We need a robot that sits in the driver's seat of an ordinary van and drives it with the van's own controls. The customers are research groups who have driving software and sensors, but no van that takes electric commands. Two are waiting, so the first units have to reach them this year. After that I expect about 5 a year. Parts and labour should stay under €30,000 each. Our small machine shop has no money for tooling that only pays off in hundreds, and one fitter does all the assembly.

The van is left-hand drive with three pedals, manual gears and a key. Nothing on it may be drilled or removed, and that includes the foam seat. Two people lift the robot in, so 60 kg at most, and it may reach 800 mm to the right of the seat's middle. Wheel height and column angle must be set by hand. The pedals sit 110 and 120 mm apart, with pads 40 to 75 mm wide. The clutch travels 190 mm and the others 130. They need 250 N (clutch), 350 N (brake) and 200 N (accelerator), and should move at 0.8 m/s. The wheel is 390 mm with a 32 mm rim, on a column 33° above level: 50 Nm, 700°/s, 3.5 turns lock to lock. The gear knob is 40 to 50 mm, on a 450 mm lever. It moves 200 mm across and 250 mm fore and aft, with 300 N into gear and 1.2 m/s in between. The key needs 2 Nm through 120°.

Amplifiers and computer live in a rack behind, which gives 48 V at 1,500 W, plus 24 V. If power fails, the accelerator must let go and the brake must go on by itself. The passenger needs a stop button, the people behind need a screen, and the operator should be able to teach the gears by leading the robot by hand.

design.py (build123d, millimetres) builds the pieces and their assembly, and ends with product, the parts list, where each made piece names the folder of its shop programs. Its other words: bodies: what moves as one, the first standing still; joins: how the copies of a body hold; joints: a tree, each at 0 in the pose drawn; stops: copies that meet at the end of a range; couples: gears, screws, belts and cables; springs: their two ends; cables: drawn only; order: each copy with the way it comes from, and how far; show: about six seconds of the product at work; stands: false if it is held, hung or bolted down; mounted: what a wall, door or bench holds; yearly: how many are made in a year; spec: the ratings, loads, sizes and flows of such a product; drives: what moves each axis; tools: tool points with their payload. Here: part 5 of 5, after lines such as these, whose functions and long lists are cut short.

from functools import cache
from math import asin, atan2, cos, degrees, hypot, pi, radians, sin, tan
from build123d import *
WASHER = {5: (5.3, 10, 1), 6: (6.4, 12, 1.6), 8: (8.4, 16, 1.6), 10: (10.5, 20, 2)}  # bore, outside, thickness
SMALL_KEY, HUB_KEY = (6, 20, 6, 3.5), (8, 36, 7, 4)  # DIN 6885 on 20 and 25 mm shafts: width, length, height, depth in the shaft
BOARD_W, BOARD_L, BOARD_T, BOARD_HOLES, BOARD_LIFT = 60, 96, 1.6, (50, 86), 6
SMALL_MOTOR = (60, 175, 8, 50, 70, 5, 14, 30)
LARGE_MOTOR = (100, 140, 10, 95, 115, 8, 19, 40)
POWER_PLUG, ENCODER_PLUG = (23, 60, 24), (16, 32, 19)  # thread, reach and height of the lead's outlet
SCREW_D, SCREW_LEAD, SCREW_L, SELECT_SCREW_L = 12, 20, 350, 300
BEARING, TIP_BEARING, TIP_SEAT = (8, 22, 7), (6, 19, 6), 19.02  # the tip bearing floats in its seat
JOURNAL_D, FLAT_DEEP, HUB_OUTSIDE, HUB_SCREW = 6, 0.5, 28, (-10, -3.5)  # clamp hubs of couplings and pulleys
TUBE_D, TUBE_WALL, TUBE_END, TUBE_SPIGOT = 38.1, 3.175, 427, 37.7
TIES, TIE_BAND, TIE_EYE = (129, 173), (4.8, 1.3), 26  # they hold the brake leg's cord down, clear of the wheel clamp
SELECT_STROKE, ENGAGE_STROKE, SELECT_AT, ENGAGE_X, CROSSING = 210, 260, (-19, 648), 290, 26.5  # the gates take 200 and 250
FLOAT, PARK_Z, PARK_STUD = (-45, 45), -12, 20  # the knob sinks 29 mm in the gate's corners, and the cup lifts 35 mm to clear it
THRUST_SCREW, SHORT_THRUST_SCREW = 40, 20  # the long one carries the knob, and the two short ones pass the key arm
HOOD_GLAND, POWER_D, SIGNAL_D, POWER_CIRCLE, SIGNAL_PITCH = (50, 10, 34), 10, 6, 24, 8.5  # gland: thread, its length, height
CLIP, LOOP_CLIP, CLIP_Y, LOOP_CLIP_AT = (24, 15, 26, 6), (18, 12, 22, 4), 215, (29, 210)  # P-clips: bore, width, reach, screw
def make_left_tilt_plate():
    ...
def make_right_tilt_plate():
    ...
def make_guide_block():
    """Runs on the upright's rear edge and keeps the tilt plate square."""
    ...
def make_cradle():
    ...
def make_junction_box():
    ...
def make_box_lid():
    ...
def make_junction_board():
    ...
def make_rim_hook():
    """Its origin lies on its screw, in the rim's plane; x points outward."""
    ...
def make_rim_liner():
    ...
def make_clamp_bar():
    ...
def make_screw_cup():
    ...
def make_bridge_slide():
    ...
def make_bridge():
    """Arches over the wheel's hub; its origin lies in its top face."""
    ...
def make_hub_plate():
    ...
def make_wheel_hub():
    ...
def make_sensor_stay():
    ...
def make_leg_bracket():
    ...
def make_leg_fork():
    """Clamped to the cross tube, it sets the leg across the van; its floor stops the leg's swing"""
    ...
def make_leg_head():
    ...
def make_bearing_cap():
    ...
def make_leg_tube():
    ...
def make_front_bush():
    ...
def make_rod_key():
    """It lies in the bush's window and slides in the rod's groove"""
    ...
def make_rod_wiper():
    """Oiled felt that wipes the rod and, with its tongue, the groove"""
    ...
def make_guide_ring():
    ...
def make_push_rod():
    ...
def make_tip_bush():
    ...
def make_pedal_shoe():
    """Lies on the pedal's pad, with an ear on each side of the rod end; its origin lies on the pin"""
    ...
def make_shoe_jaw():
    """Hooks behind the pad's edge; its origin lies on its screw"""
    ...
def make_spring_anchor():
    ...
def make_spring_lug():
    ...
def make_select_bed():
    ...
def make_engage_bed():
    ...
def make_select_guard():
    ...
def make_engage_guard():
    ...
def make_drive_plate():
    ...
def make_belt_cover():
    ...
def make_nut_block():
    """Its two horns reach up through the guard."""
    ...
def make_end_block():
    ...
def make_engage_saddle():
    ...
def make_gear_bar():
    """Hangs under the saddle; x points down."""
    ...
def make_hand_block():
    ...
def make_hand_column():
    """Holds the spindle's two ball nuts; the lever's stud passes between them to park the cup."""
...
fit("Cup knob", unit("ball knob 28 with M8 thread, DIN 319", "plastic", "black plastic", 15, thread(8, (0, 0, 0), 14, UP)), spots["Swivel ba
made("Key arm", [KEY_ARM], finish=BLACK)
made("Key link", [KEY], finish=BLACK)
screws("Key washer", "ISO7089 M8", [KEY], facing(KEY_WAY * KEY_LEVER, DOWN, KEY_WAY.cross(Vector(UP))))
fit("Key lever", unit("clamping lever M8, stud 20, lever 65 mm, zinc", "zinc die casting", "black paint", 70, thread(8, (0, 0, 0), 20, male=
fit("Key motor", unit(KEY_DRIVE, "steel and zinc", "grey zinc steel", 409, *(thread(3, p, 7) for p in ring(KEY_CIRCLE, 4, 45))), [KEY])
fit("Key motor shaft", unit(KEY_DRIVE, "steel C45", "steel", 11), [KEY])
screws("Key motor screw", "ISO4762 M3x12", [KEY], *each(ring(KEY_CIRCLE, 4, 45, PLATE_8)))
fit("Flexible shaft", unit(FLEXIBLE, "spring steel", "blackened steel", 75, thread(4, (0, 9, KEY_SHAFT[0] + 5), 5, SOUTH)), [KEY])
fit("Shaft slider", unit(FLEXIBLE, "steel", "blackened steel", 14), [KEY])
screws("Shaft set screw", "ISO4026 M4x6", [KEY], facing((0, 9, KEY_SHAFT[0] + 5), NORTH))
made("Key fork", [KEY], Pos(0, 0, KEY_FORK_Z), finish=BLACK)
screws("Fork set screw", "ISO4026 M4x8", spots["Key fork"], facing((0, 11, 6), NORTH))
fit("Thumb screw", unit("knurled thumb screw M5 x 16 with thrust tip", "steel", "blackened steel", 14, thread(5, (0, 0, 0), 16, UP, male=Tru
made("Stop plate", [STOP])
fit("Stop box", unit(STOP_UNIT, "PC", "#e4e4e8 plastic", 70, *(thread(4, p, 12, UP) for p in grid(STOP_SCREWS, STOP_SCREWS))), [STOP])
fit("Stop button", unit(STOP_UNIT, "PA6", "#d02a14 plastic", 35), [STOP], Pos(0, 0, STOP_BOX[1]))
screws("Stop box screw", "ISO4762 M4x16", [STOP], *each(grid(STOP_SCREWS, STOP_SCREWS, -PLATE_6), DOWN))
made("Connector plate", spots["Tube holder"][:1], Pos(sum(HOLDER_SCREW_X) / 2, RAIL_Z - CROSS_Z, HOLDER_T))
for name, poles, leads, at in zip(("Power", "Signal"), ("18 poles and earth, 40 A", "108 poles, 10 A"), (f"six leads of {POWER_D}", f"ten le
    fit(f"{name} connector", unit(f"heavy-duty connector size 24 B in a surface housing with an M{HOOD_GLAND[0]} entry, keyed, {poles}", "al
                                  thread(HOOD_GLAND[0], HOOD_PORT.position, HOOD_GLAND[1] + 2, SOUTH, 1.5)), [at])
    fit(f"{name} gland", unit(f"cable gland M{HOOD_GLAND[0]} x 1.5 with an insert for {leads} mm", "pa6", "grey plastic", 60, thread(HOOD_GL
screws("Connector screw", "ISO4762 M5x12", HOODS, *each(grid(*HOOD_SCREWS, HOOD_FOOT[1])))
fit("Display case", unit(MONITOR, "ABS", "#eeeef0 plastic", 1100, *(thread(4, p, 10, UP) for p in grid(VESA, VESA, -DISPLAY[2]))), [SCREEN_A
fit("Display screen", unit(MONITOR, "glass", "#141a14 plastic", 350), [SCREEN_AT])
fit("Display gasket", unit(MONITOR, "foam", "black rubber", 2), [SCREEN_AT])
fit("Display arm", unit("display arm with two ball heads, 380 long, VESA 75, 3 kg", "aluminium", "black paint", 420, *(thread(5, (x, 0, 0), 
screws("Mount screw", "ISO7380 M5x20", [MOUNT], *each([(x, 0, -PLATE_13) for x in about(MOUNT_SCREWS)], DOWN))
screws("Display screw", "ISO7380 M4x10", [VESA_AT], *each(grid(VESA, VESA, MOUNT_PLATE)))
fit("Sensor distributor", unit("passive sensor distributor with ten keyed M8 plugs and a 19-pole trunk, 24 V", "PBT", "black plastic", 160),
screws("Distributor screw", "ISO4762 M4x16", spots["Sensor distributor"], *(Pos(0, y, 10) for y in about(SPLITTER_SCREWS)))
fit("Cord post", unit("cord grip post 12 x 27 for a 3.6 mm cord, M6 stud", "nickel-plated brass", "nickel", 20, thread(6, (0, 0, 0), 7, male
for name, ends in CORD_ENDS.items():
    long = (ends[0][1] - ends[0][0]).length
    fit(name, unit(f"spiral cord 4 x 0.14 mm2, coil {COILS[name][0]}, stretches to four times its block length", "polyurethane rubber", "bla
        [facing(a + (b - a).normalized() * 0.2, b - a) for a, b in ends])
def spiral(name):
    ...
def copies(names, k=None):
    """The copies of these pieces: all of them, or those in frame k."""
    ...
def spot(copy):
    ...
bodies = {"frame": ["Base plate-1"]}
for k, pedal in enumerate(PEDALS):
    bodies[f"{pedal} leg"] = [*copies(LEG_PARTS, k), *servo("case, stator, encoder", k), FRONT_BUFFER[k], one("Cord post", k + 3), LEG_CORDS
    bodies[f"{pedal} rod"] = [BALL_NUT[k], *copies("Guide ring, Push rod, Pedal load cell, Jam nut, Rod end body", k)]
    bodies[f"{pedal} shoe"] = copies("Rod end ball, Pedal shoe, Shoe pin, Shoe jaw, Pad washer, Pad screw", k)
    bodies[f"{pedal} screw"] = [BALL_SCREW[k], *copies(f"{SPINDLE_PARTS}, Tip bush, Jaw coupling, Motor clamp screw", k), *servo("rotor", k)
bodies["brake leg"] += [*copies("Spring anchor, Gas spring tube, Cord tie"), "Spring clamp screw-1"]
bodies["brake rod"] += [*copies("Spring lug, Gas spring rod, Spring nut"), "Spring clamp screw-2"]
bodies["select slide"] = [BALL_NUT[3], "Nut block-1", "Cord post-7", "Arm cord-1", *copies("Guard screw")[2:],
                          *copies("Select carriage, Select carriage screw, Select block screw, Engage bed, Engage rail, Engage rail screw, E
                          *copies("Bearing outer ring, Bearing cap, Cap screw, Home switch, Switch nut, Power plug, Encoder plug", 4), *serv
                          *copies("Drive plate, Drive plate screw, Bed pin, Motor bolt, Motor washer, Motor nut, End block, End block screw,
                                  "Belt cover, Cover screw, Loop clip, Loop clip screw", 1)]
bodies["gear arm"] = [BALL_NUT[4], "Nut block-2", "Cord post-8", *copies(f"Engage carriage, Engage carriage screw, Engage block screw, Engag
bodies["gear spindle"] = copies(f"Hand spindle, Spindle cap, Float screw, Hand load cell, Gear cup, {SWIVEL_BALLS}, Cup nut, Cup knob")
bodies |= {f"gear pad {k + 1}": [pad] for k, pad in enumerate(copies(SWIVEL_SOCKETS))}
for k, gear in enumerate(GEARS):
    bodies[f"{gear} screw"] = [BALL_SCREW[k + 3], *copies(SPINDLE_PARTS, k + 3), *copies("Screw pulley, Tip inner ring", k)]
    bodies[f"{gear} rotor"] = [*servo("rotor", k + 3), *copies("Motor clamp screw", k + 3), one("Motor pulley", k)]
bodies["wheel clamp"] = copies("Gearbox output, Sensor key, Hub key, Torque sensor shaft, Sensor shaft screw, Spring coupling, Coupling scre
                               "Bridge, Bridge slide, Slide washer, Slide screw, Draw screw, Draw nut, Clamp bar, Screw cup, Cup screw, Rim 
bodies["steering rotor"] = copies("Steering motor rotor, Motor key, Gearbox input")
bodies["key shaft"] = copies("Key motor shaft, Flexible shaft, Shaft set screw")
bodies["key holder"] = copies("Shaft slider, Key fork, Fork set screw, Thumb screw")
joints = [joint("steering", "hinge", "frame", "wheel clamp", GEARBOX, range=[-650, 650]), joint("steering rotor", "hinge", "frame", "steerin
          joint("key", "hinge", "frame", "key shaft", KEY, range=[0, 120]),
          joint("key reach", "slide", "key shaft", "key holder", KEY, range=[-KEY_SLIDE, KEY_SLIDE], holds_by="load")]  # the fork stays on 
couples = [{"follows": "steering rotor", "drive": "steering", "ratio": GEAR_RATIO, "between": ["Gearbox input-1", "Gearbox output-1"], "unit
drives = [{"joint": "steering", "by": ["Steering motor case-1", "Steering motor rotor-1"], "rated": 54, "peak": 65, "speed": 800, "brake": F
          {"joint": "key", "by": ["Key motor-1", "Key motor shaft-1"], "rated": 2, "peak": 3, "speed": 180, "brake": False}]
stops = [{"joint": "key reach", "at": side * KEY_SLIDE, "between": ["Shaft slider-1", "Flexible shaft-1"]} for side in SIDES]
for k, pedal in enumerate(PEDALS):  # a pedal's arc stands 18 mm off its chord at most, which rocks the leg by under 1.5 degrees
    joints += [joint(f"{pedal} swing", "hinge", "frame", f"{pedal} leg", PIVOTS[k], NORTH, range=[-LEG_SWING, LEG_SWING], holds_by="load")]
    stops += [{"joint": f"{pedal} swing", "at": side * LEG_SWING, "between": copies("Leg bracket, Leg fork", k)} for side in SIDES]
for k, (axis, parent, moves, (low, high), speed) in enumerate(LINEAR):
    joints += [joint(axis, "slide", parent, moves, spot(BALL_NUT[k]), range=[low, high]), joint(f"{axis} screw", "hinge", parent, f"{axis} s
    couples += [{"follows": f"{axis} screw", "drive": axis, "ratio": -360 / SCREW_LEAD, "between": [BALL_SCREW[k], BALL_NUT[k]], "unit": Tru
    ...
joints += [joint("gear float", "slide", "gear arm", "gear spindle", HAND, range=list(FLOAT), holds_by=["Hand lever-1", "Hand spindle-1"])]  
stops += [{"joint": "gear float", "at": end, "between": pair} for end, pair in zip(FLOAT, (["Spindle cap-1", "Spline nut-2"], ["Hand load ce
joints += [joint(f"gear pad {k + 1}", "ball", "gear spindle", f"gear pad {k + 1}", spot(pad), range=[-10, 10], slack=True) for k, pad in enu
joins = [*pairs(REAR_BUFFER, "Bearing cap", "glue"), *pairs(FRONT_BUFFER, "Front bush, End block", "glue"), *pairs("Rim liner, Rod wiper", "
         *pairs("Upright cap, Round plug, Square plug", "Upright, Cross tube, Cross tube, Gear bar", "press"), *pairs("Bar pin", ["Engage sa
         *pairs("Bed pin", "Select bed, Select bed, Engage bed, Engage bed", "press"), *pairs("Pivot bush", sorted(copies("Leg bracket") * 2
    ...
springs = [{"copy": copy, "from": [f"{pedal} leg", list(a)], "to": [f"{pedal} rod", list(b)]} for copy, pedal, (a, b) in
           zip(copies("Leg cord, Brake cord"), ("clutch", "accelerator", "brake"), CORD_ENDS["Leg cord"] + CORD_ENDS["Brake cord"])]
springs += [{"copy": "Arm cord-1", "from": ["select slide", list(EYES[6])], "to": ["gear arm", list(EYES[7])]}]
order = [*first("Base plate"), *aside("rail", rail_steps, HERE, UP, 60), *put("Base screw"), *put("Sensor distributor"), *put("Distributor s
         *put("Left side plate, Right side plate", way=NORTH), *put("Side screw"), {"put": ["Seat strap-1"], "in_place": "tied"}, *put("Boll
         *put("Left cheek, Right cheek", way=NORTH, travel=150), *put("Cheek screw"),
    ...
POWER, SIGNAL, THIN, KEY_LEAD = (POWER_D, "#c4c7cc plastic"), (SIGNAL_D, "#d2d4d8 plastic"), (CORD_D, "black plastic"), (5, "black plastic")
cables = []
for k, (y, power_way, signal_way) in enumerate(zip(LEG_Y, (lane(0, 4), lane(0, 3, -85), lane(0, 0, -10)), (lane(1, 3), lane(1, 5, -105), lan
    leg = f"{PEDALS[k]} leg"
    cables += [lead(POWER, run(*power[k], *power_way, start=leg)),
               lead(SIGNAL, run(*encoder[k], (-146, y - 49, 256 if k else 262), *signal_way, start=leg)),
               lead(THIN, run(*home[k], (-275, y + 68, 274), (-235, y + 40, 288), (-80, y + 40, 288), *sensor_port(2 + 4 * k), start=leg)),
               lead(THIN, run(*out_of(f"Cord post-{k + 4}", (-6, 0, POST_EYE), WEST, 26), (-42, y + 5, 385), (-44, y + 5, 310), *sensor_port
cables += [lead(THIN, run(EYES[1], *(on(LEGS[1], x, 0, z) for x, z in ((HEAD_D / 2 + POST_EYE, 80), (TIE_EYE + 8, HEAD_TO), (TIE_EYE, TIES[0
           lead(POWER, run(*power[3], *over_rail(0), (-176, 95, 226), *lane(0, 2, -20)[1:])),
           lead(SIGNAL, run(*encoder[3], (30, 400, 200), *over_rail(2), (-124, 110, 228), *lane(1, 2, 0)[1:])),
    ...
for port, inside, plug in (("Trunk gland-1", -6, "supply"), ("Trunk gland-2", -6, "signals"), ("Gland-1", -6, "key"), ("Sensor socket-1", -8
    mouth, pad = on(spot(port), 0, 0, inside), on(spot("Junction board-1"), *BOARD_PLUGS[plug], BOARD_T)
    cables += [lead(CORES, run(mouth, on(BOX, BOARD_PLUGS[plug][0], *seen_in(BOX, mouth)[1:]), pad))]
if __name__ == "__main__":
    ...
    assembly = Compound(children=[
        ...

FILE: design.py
        *[at * make_left_tilt_plate() for at in spots["Left tilt plate"]],  # Left tilt plate
        *[at * make_right_tilt_plate() for at in spots["Right tilt plate"]],  # Right tilt plate
        *[at * make_guide_block() for at in spots["Guide block"]],  # Guide block
        *[at * make_ring(*WASHER[8]) for at in spots["Guide washer"]],  # Guide washer
        *[at * screw("Guide bolt") for at in spots["Guide bolt"]],  # Guide bolt
        *[at * screw("Guide screw") for at in spots["Guide screw"]],  # Guide screw
        *[at * make_cradle() for at in spots["Cradle"]],  # Cradle
        *[at * screw("Cradle screw") for at in spots["Cradle screw"]],  # Cradle screw
        *[at * make_ring(*WASHER[10]) for at in spots["Brace washer"]],  # Brace washer
        *[at * make_star_knob() for at in spots["Brace knob"]],  # Brace knob
        *[at * make_knob_stud(30) for at in spots["Brace knob stud"]],  # Brace knob stud
        *[at * make_ring(*WASHER[10]) for at in spots["Arc washer"]],  # Arc washer
        *[at * make_star_knob() for at in spots["Arc knob"]],  # Arc knob
        *[at * make_knob_stud(30) for at in spots["Arc knob stud"]],  # Arc knob stud
        *[at * make_ring(*WASHER[10]) for at in spots["Height washer"]],  # Height washer
        *[at * make_star_knob() for at in spots["Height knob"]],  # Height knob
        *[at * make_knob_stud(50) for at in spots["Height knob stud"]],  # Height knob stud
        *[at * make_junction_box() for at in spots["Junction box"]],  # Junction box
        *[at * screw("Box screw") for at in spots["Box screw"]],  # Box screw
        *[at * make_ring(3.2, 6, BOARD_LIFT) for at in spots["Board spacer"]],  # Board spacer
        *[at * make_junction_board() for at in spots["Junction board"]],  # Junction board
        *[at * screw("Board screw") for at in spots["Board screw"]],  # Board screw
        *[at * make_box_lid() for at in spots["Box lid"]],  # Box lid
        *[at * screw("Lid screw") for at in spots["Lid screw"]],  # Lid screw
        *[at * screw("Rear lid screw") for at in spots["Rear lid screw"]],  # Rear lid screw
        *[at * make_box_socket() for at in spots["Sensor socket"]],  # Sensor socket
        *[at * make_box_plug() for at in spots["Sensor plug"]],  # Sensor plug
        *[at * make_gland(16, KEY_LEAD[0]) for at in spots["Gland"]],  # Gland
        *[at * make_gland(12, SIGNAL_D) for at in spots["Trunk gland"]],  # Trunk gland
        *[at * make_gearbox_housing() for at in spots["Gearbox housing"]],  # Gearbox housing
        *[at * make_ring(35.1, 62, 14) for at in spots["Gearbox bearing"]],  # Gearbox bearing
        *[at * make_gearbox_output() for at in spots["Gearbox output"]],  # Gearbox output
        *[at * make_gearbox_input() for at in spots["Gearbox input"]],  # Gearbox input
        *[at * make_motor_case(LARGE_MOTOR) for at in spots["Steering motor case"]],  # Steering motor case
        *[at * make_motor_stator(LARGE_MOTOR) for at in spots["Steering motor stator"]],  # Steering motor stator
        *[at * make_motor_rotor(LARGE_MOTOR) for at in spots["Steering motor rotor"]],  # Steering motor rotor
        *[at * make_motor_encoder(LARGE_MOTOR) for at in spots["Steering motor encoder"]],  # Steering motor encoder
        *[at * make_motor_case(SMALL_MOTOR) for at in spots["Servomotor case"]],  # Servomotor case
        *[at * make_motor_stator(SMALL_MOTOR) for at in spots["Servomotor stator"]],  # Servomotor stator
        *[at * make_motor_rotor(SMALL_MOTOR) for at in spots["Servomotor rotor"]],  # Servomotor rotor
        *[at * make_motor_encoder(SMALL_MOTOR) for at in spots["Servomotor encoder"]],  # Servomotor encoder
        *[at * make_motor_case(SMALL_MOTOR) for at in spots["Brake motor case"]],  # Brake motor case
        *[at * make_motor_stator(SMALL_MOTOR) for at in spots["Brake motor stator"]],  # Brake motor stator
        *[at * make_motor_rotor(SMALL_MOTOR) for at in spots["Brake motor rotor"]],  # Brake motor rotor
        *[at * make_motor_encoder(SMALL_MOTOR) for at in spots["Brake motor encoder"]],  # Brake motor encoder
        *[at * make_motor_plug(POWER_PLUG) for at in spots["Power plug"]],  # Power plug
        *[at * make_motor_plug(ENCODER_PLUG) for at in spots["Encoder plug"]],  # Encoder plug
        *[at * screw("Steering motor screw") for at in spots["Steering motor screw"]],  # Steering motor screw
        *[at * make_parallel_key(SMALL_KEY) for at in spots["Motor key"]],  # Motor key
        *[at * make_parallel_key(SMALL_KEY) for at in spots["Sensor key"]],  # Sensor key
        *[at * make_parallel_key(HUB_KEY) for at in spots["Hub key"]],  # Hub key
        *[at * make_sensor_housing() for at in spots["Torque sensor housing"]],  # Torque sensor housing
        *[at * make_sensor_shaft() for at in spots["Torque sensor shaft"]],  # Torque sensor shaft
        *[at * screw("Sensor shaft screw") for at in spots["Sensor shaft screw"]],  # Sensor shaft screw
        *[at * make_sensor_plug() for at in spots["Torque plug"]],  # Torque plug
        *[at * make_sensor_stay() for at in spots["Sensor stay"]],  # Sensor stay
        *[at * screw("Stay foot screw") for at in spots["Stay foot screw"]],  # Stay foot screw
        *[at * screw("Stay screw") for at in spots["Stay screw"]],  # Stay screw
        *[at * make_spring_coupling() for at in spots["Spring coupling"]],  # Spring coupling
        *[at * screw("Coupling screw") for at in spots["Coupling screw"]],  # Coupling screw
        *[at * make_wheel_hub() for at in spots["Wheel hub"]],  # Wheel hub
        *[at * make_hub_plate() for at in spots["Hub plate"]],  # Hub plate
        *[at * screw("Hub screw") for at in spots["Hub screw"]],  # Hub screw
        *[at * screw("Hub plate screw") for at in spots["Hub plate screw"]],  # Hub plate screw
        *[at * make_bridge() for at in spots["Bridge"]],  # Bridge
        *[at * make_bridge_slide() for at in spots["Bridge slide"]],  # Bridge slide
        *[at * make_ring(*WASHER[8]) for at in spots["Slide washer"]],  # Slide washer
        *[at * screw("Slide screw") for at in spots["Slide screw"]],  # Slide screw
        *[at * screw("Draw screw") for at in spots["Draw screw"]],  # Draw screw
        *[at * make_knurled_nut() for at in spots["Draw nut"]],  # Draw nut
        *[at * make_clamp_bar() for at in spots["Clamp bar"]],  # Clamp bar
        *[at * make_screw_cup() for at in spots["Screw cup"]],  # Screw cup
        *[at * screw("Cup screw") for at in spots["Cup screw"]],  # Cup screw
        *[at * make_rim_hook() for at in spots["Rim hook"]],  # Rim hook
        *[at * make_rim_liner() for at in spots["Rim liner"]],  # Rim liner
        *[at * make_steering_wheel() for at in spots["Steering wheel"]],  # Steering wheel
        *[at * make_ball_screw(SCREW_L) for at in spots["Ball screw"]],  # Ball screw
        *[at * make_ball_nut() for at in spots["Ball nut"]],  # Ball nut
        *[at * make_ball_screw(SELECT_SCREW_L) for at in spots["Select ball screw"]],  # Select ball screw
        *[at * make_ball_nut() for at in spots["Select ball nut"]],  # Select ball nut
        *[at * make_inner_ring(*BEARING) for at in spots["Bearing inner ring"]],  # Bearing inner ring
        *[at * make_outer_ring(*BEARING) for at in spots["Bearing outer ring"]],  # Bearing outer ring
        *[at * make_lock_nut() for at in spots["Lock nut"]],  # Lock nut
        *[at * make_bearing_cap() for at in spots["Bearing cap"]],  # Bearing cap
        *[at * screw("Cap screw") for at in spots["Cap screw"]],  # Cap screw
        *[at * make_ring(*BUFFER) for at in spots["Rear buffer"]],  # Rear buffer
        *[at * make_e_clip() for at in spots["Tip clip"]],  # Tip clip
        *[at * screw("Motor screw") for at in spots["Motor screw"]],  # Motor screw
        *[at * screw("Motor bolt") for at in spots["Motor bolt"]],  # Motor bolt
        *[at * make_ring(*WASHER[5]) for at in spots["Motor washer"]],  # Motor washer

        *[at * make_motor_nut() for at in spots["Motor nut"]],  # Motor nut
        *[at * screw("Spindle clamp screw") for at in spots["Spindle clamp screw"]],  # Spindle clamp screw
        *[at * screw("Motor clamp screw") for at in spots["Motor clamp screw"]],  # Motor clamp screw
        *[at * make_home_switch() for at in spots["Home switch"]],  # Home switch
        *[at * make_thin_nut(8) for at in spots["Switch nut"]],  # Switch nut
        *[at * make_leg_bracket() for at in spots["Leg bracket"]],  # Leg bracket
        *[at * make_pivot_bush() for at in spots["Pivot bush"]],  # Pivot bush
        *[at * make_leg_fork() for at in spots["Leg fork"]],  # Leg fork
        *[at * make_clamping_lever(8, 40, 50, 75) for at in spots["Leg lever"]],  # Leg lever
        *[at * make_leg_head() for at in spots["Leg head"]],  # Leg head
        *[at * screw("Head screw") for at in spots["Head screw"]],  # Head screw
        *[at * make_jaw_coupling() for at in spots["Jaw coupling"]],  # Jaw coupling
        *[at * make_screw_plug() for at in spots["Inspection plug"]],  # Inspection plug
        *[at * make_leg_tube() for at in spots["Leg tube"]],  # Leg tube
        *[at * screw("Tube screw") for at in spots["Tube screw"]],  # Tube screw
        *[at * make_front_bush() for at in spots["Front bush"]],  # Front bush
        *[at * screw("Bush screw") for at in spots["Bush screw"]],  # Bush screw
        *[at * make_rod_key() for at in spots["Rod key"]],  # Rod key
        *[at * make_rod_wiper() for at in spots["Rod wiper"]],  # Rod wiper
        *[at * make_ring(*SHORT_STOP) for at in spots["Clutch buffer"]],  # Clutch buffer
        *[at * make_ring(*LONG_STOP) for at in spots["Pedal buffer"]],  # Pedal buffer
        *[at * make_guide_ring() for at in spots["Guide ring"]],  # Guide ring
        *[at * make_push_rod() for at in spots["Push rod"]],  # Push rod
        *[at * make_tip_bush() for at in spots["Tip bush"]],  # Tip bush
        *[at * make_pedal_load_cell() for at in spots["Pedal load cell"]],  # Pedal load cell
        *[at * make_thin_nut(10) for at in spots["Jam nut"]],  # Jam nut
        *[at * make_rod_end_body() for at in spots["Rod end body"]],  # Rod end body
        *[at * make_rod_end_ball() for at in spots["Rod end ball"]],  # Rod end ball
        *[at * make_pedal_shoe() for at in spots["Pedal shoe"]],  # Pedal shoe
        *[at * make_ball_lock_pin() for at in spots["Shoe pin"]],  # Shoe pin
        *[at * make_shoe_jaw() for at in spots["Shoe jaw"]],  # Shoe jaw
        *[at * make_ring(*WASHER[6]) for at in spots["Pad washer"]],  # Pad washer
        *[at * screw("Pad screw") for at in spots["Pad screw"]],  # Pad screw
        *[at * make_spring_anchor() for at in spots["Spring anchor"]],  # Spring anchor
        *[at * make_spring_lug() for at in spots["Spring lug"]],  # Spring lug
        *[at * screw("Spring clamp screw") for at in spots["Spring clamp screw"]],  # Spring clamp screw
        *[at * make_gas_spring_tube() for at in spots["Gas spring tube"]],  # Gas spring tube
        *[at * make_gas_spring_rod() for at in spots["Gas spring rod"]],  # Gas spring rod
        *[at * make_thin_nut(6) for at in spots["Spring nut"]],  # Spring nut
        *[at * make_cable_tie(TUBE_D, TIE_EYE) for at in spots["Cord tie"]],  # Cord tie
        *[at * make_select_bed() for at in spots["Select bed"]],  # Select bed
        *[at * make_engage_bed() for at in spots["Engage bed"]],  # Engage bed
        *[at * make_profile_rail(SELECT_STROKE) for at in spots["Select rail"]],  # Select rail
        *[at * screw("Select rail screw") for at in spots["Select rail screw"]],  # Select rail screw
        *[at * make_carriage() for at in spots["Select carriage"]],  # Select carriage
        *[at * make_profile_rail(ENGAGE_STROKE) for at in spots["Engage rail"]],  # Engage rail
        *[at * screw("Engage rail screw") for at in spots["Engage rail screw"]],  # Engage rail screw
        *[at * make_carriage() for at in spots["Engage carriage"]],  # Engage carriage
        *[at * screw("Select carriage screw") for at in spots["Select carriage screw"]],  # Select carriage screw
        *[at * screw("Engage carriage screw") for at in spots["Engage carriage screw"]],  # Engage carriage screw
        *[at * screw("Select block screw") for at in spots["Select block screw"]],  # Select block screw
        *[at * screw("Engage block screw") for at in spots["Engage block screw"]],  # Engage block screw
        *[at * make_drive_plate() for at in spots["Drive plate"]],  # Drive plate
        *[at * screw("Drive plate screw") for at in spots["Drive plate screw"]],  # Drive plate screw
        *[at * make_dowel_pin() for at in spots["Bed pin"]],  # Bed pin
        *[at * make_nut_block() for at in spots["Nut block"]],  # Nut block
        *[at * make_end_block() for at in spots["End block"]],  # End block
        *[at * screw("End block screw") for at in spots["End block screw"]],  # End block screw
        *[at * make_ring(*END_BUFFER) for at in spots["Home buffer"]],  # Home buffer
        *[at * make_ring(*END_BUFFER) for at in spots["End buffer"]],  # End buffer
        *[at * make_inner_ring(*TIP_BEARING) for at in spots["Tip inner ring"]],  # Tip inner ring
        *[at * make_outer_ring(*TIP_BEARING) for at in spots["Tip outer ring"]],  # Tip outer ring
        *[at * make_pulley(JOURNAL_D) for at in spots["Screw pulley"]],  # Screw pulley
        *[at * make_pulley(SMALL_MOTOR[6]) for at in spots["Motor pulley"]],  # Motor pulley
        *[at * make_timing_belt() for at in spots["Timing belt"]],  # Timing belt
        *[at * make_belt_cover() for at in spots["Belt cover"]],  # Belt cover
        *[at * screw("Cover screw") for at in spots["Cover screw"]],  # Cover screw
        *[at * make_engage_saddle() for at in spots["Engage saddle"]],  # Engage saddle
        *[at * make_select_guard() for at in spots["Select guard"]],  # Select guard
        *[at * make_engage_guard() for at in spots["Engage guard"]],  # Engage guard
        *[at * screw("Guard screw") for at in spots["Guard screw"]],  # Guard screw
        *[at * make_cable_clip(LOOP_CLIP) for at in spots["Loop clip"]],  # Loop clip
        *[at * screw("Loop clip screw") for at in spots["Loop clip screw"]],  # Loop clip screw
        *[at * make_gear_bar() for at in spots["Gear bar"]],  # Gear bar
        *[at * make_square_plug() for at in spots["Square plug"]],  # Square plug
        *[at * screw("Bar screw") for at in spots["Bar screw"]],  # Bar screw
        *[at * make_ring(3, 5.04, 10) for at in spots["Bar pin"]],  # Bar pin
        *[at * screw("Hand screw") for at in spots["Hand screw"]],  # Hand screw
        *[at * make_hand_block() for at in spots["Hand block"]],  # Hand block
        *[at * make_hand_column() for at in spots["Hand column"]],  # Hand column
        *[at * make_column_plate() for at in spots["Column plate"]],  # Column plate
        *[at * screw("Tie screw") for at in spots["Tie screw"]],  # Tie screw
        *[at * make_hand_spindle() for at in spots["Hand spindle"]],  # Hand spindle
        *[at * make_spline_nut() for at in spots["Spline nut"]],  # Spline nut
        *[at * screw("Spline screw") for at in spots["Spline screw"]],  # Spline screw
        *[at * make_spindle_cap() for at in spots["Spindle cap"]],  # Spindle cap
        *[at * screw("Float screw") for at in spots["Float screw"]],  # Float screw
        *[at * make_teaching_knob() for at in spots["Teaching knob"]],  # Teaching knob
        *[at * screw("Knob screw") for at in spots["Knob screw"]],  # Knob screw
        *[at * make_clamping_lever(6, PARK_STUD, 5, 48) for at in spots["Hand lever"]],  # Hand lever
        *[at * make_hand_load_cell() for at in spots["Hand load cell"]],  # Hand load cell
        *[at * make_swivel_socket() for at in spots["Swivel socket"]],  # Swivel socket
        *[at * make_swivel_ball(THRUST_SCREW) for at in spots["Swivel ball"]],  # Swivel ball
        *[at * make_swivel_socket() for at in spots["Short swivel socket"]],  # Short swivel socket
        *[at * make_swivel_ball(SHORT_THRUST_SCREW) for at in spots["Short swivel ball"]],  # Short swivel ball
        *[at * make_gear_cup() for at in spots["Gear cup"]],  # Gear cup
        *[at * make_ball_knob() for at in spots["Cup knob"]],  # Cup knob
        *[at * make_thin_nut(8) for at in spots["Cup nut"]],  # Cup nut
        *[at * make_key_arm() for at in spots["Key arm"]],  # Key arm
        *[at * make_key_link() for at in spots["Key link"]],  # Key link
        *[at * make_ring(*WASHER[8]) for at in spots["Key washer"]],  # Key washer
        *[at * make_clamping_lever(8, 20, 7, 65) for at in spots["Key lever"]],  # Key lever
        *[at * make_key_motor() for at in spots["Key motor"]],  # Key motor
        *[at * make_key_motor_shaft() for at in spots["Key motor shaft"]],  # Key motor shaft
        *[at * screw("Key motor screw") for at in spots["Key motor screw"]],  # Key motor screw
        *[at * make_flexible_shaft() for at in spots["Flexible shaft"]],  # Flexible shaft

        *[at * make_shaft_slider() for at in spots["Shaft slider"]],  # Shaft slider
        *[at * screw("Shaft set screw") for at in spots["Shaft set screw"]],  # Shaft set screw
        *[at * make_key_fork() for at in spots["Key fork"]],  # Key fork
        *[at * screw("Fork set screw") for at in spots["Fork set screw"]],  # Fork set screw
        *[at * make_thumb_screw() for at in spots["Thumb screw"]],  # Thumb screw
        *[at * make_stop_plate() for at in spots["Stop plate"]],  # Stop plate
        *[at * make_stop_box() for at in spots["Stop box"]],  # Stop box
        *[at * make_stop_button() for at in spots["Stop button"]],  # Stop button
        *[at * screw("Stop box screw") for at in spots["Stop box screw"]],  # Stop box screw
        *[at * make_connector_plate() for at in spots["Connector plate"]],  # Connector plate
        *[at * make_frame_connector() for at in spots["Power connector"]],  # Power connector
        *[at * make_frame_connector() for at in spots["Signal connector"]],  # Signal connector
        *[at * screw("Connector screw") for at in spots["Connector screw"]],  # Connector screw
        *[at * make_hood_gland(POWER_HOLES, POWER_D) for at in spots["Power gland"]],  # Power gland
        *[at * make_hood_gland(SIGNAL_HOLES, SIGNAL_D) for at in spots["Signal gland"]],  # Signal gland
        *[at * make_display_case() for at in spots["Display case"]],  # Display case
        *[at * make_display_screen() for at in spots["Display screen"]],  # Display screen
        *[at * make_display_gasket() for at in spots["Display gasket"]],  # Display gasket
        *[at * make_display_arm() for at in spots["Display arm"]],  # Display arm
        *[at * screw("Mount screw") for at in spots["Mount screw"]],  # Mount screw
        *[at * screw("Display screw") for at in spots["Display screw"]],  # Display screw
        *[at * make_sensor_distributor() for at in spots["Sensor distributor"]],  # Sensor distributor
        *[at * screw("Distributor screw") for at in spots["Distributor screw"]],  # Distributor screw
        *[at * make_cord_post() for at in spots["Cord post"]],  # Cord post
        *[at * spiral("Leg cord") for at in spots["Leg cord"]],  # Leg cord
        *[at * spiral("Brake cord") for at in spots["Brake cord"]],  # Brake cord
        *[at * spiral("Motor cord") for at in spots["Motor cord"]],  # Motor cord
        *[at * spiral("Arm cord") for at in spots["Arm cord"]],  # Arm cord
    ])

product = {
    "name": "Seat-mounted driving robot",
    "yearly": 5,
    "pieces": pieces,
    "bodies": bodies,
    "joins": joins,
    "joints": joints,
    "stops": stops,
    "couples": couples,
    "drives": drives,
    "tools": [{"on": name, "at": list(spot(name).position), "payload_kg": 0} for name in copies("Pedal shoe, Gear cup, Bridge, Key fork")],  # it carries nothing, it works the controls
    "springs": springs,
    "cables": cables,
    "order": order,
    "stands": False,
    "mounted": ["Base plate-1"],  # it lies on the driver's seat, held by the two straps
    "show": [{"move": {"clutch": 210, "brake": 90}, "seconds": 0.8},
             {"move": {"key": 120}, "seconds": 0.7},
             {"move": {"key": 90, "select": 90}, "seconds": 0.5},
             {"move": {"engage": 120, "brake": 0}, "seconds": 0.6},
             {"move": {"clutch": 0, "accelerator": 130, "steering": 360}, "seconds": 1.3},
             {"move": {"clutch": 210, "accelerator": 0, "engage": -120, "steering": -300}, "seconds": 1.4},
             {"move": {"clutch": 0, "brake": 140, "engage": 0, "steering": 0}, "seconds": 0.9},
             {"move": {"brake": 0, "select": 0, "key": 0}, "seconds": 0.6}],
    "spec": {"grams": 45000,
             "volts": 48, "watts": 1500,
             "loads": [{"joint": "clutch", "newtons": 250}, {"joint": "brake", "newtons": 350}, {"joint": "accelerator", "newtons": 200},
                       {"joint": "select", "newtons": 300}, {"joint": "engage", "newtons": 300}, {"joint": "steering", "newton_metres": 50}, {"joint": "key", "newton_metres": 2}]},
}
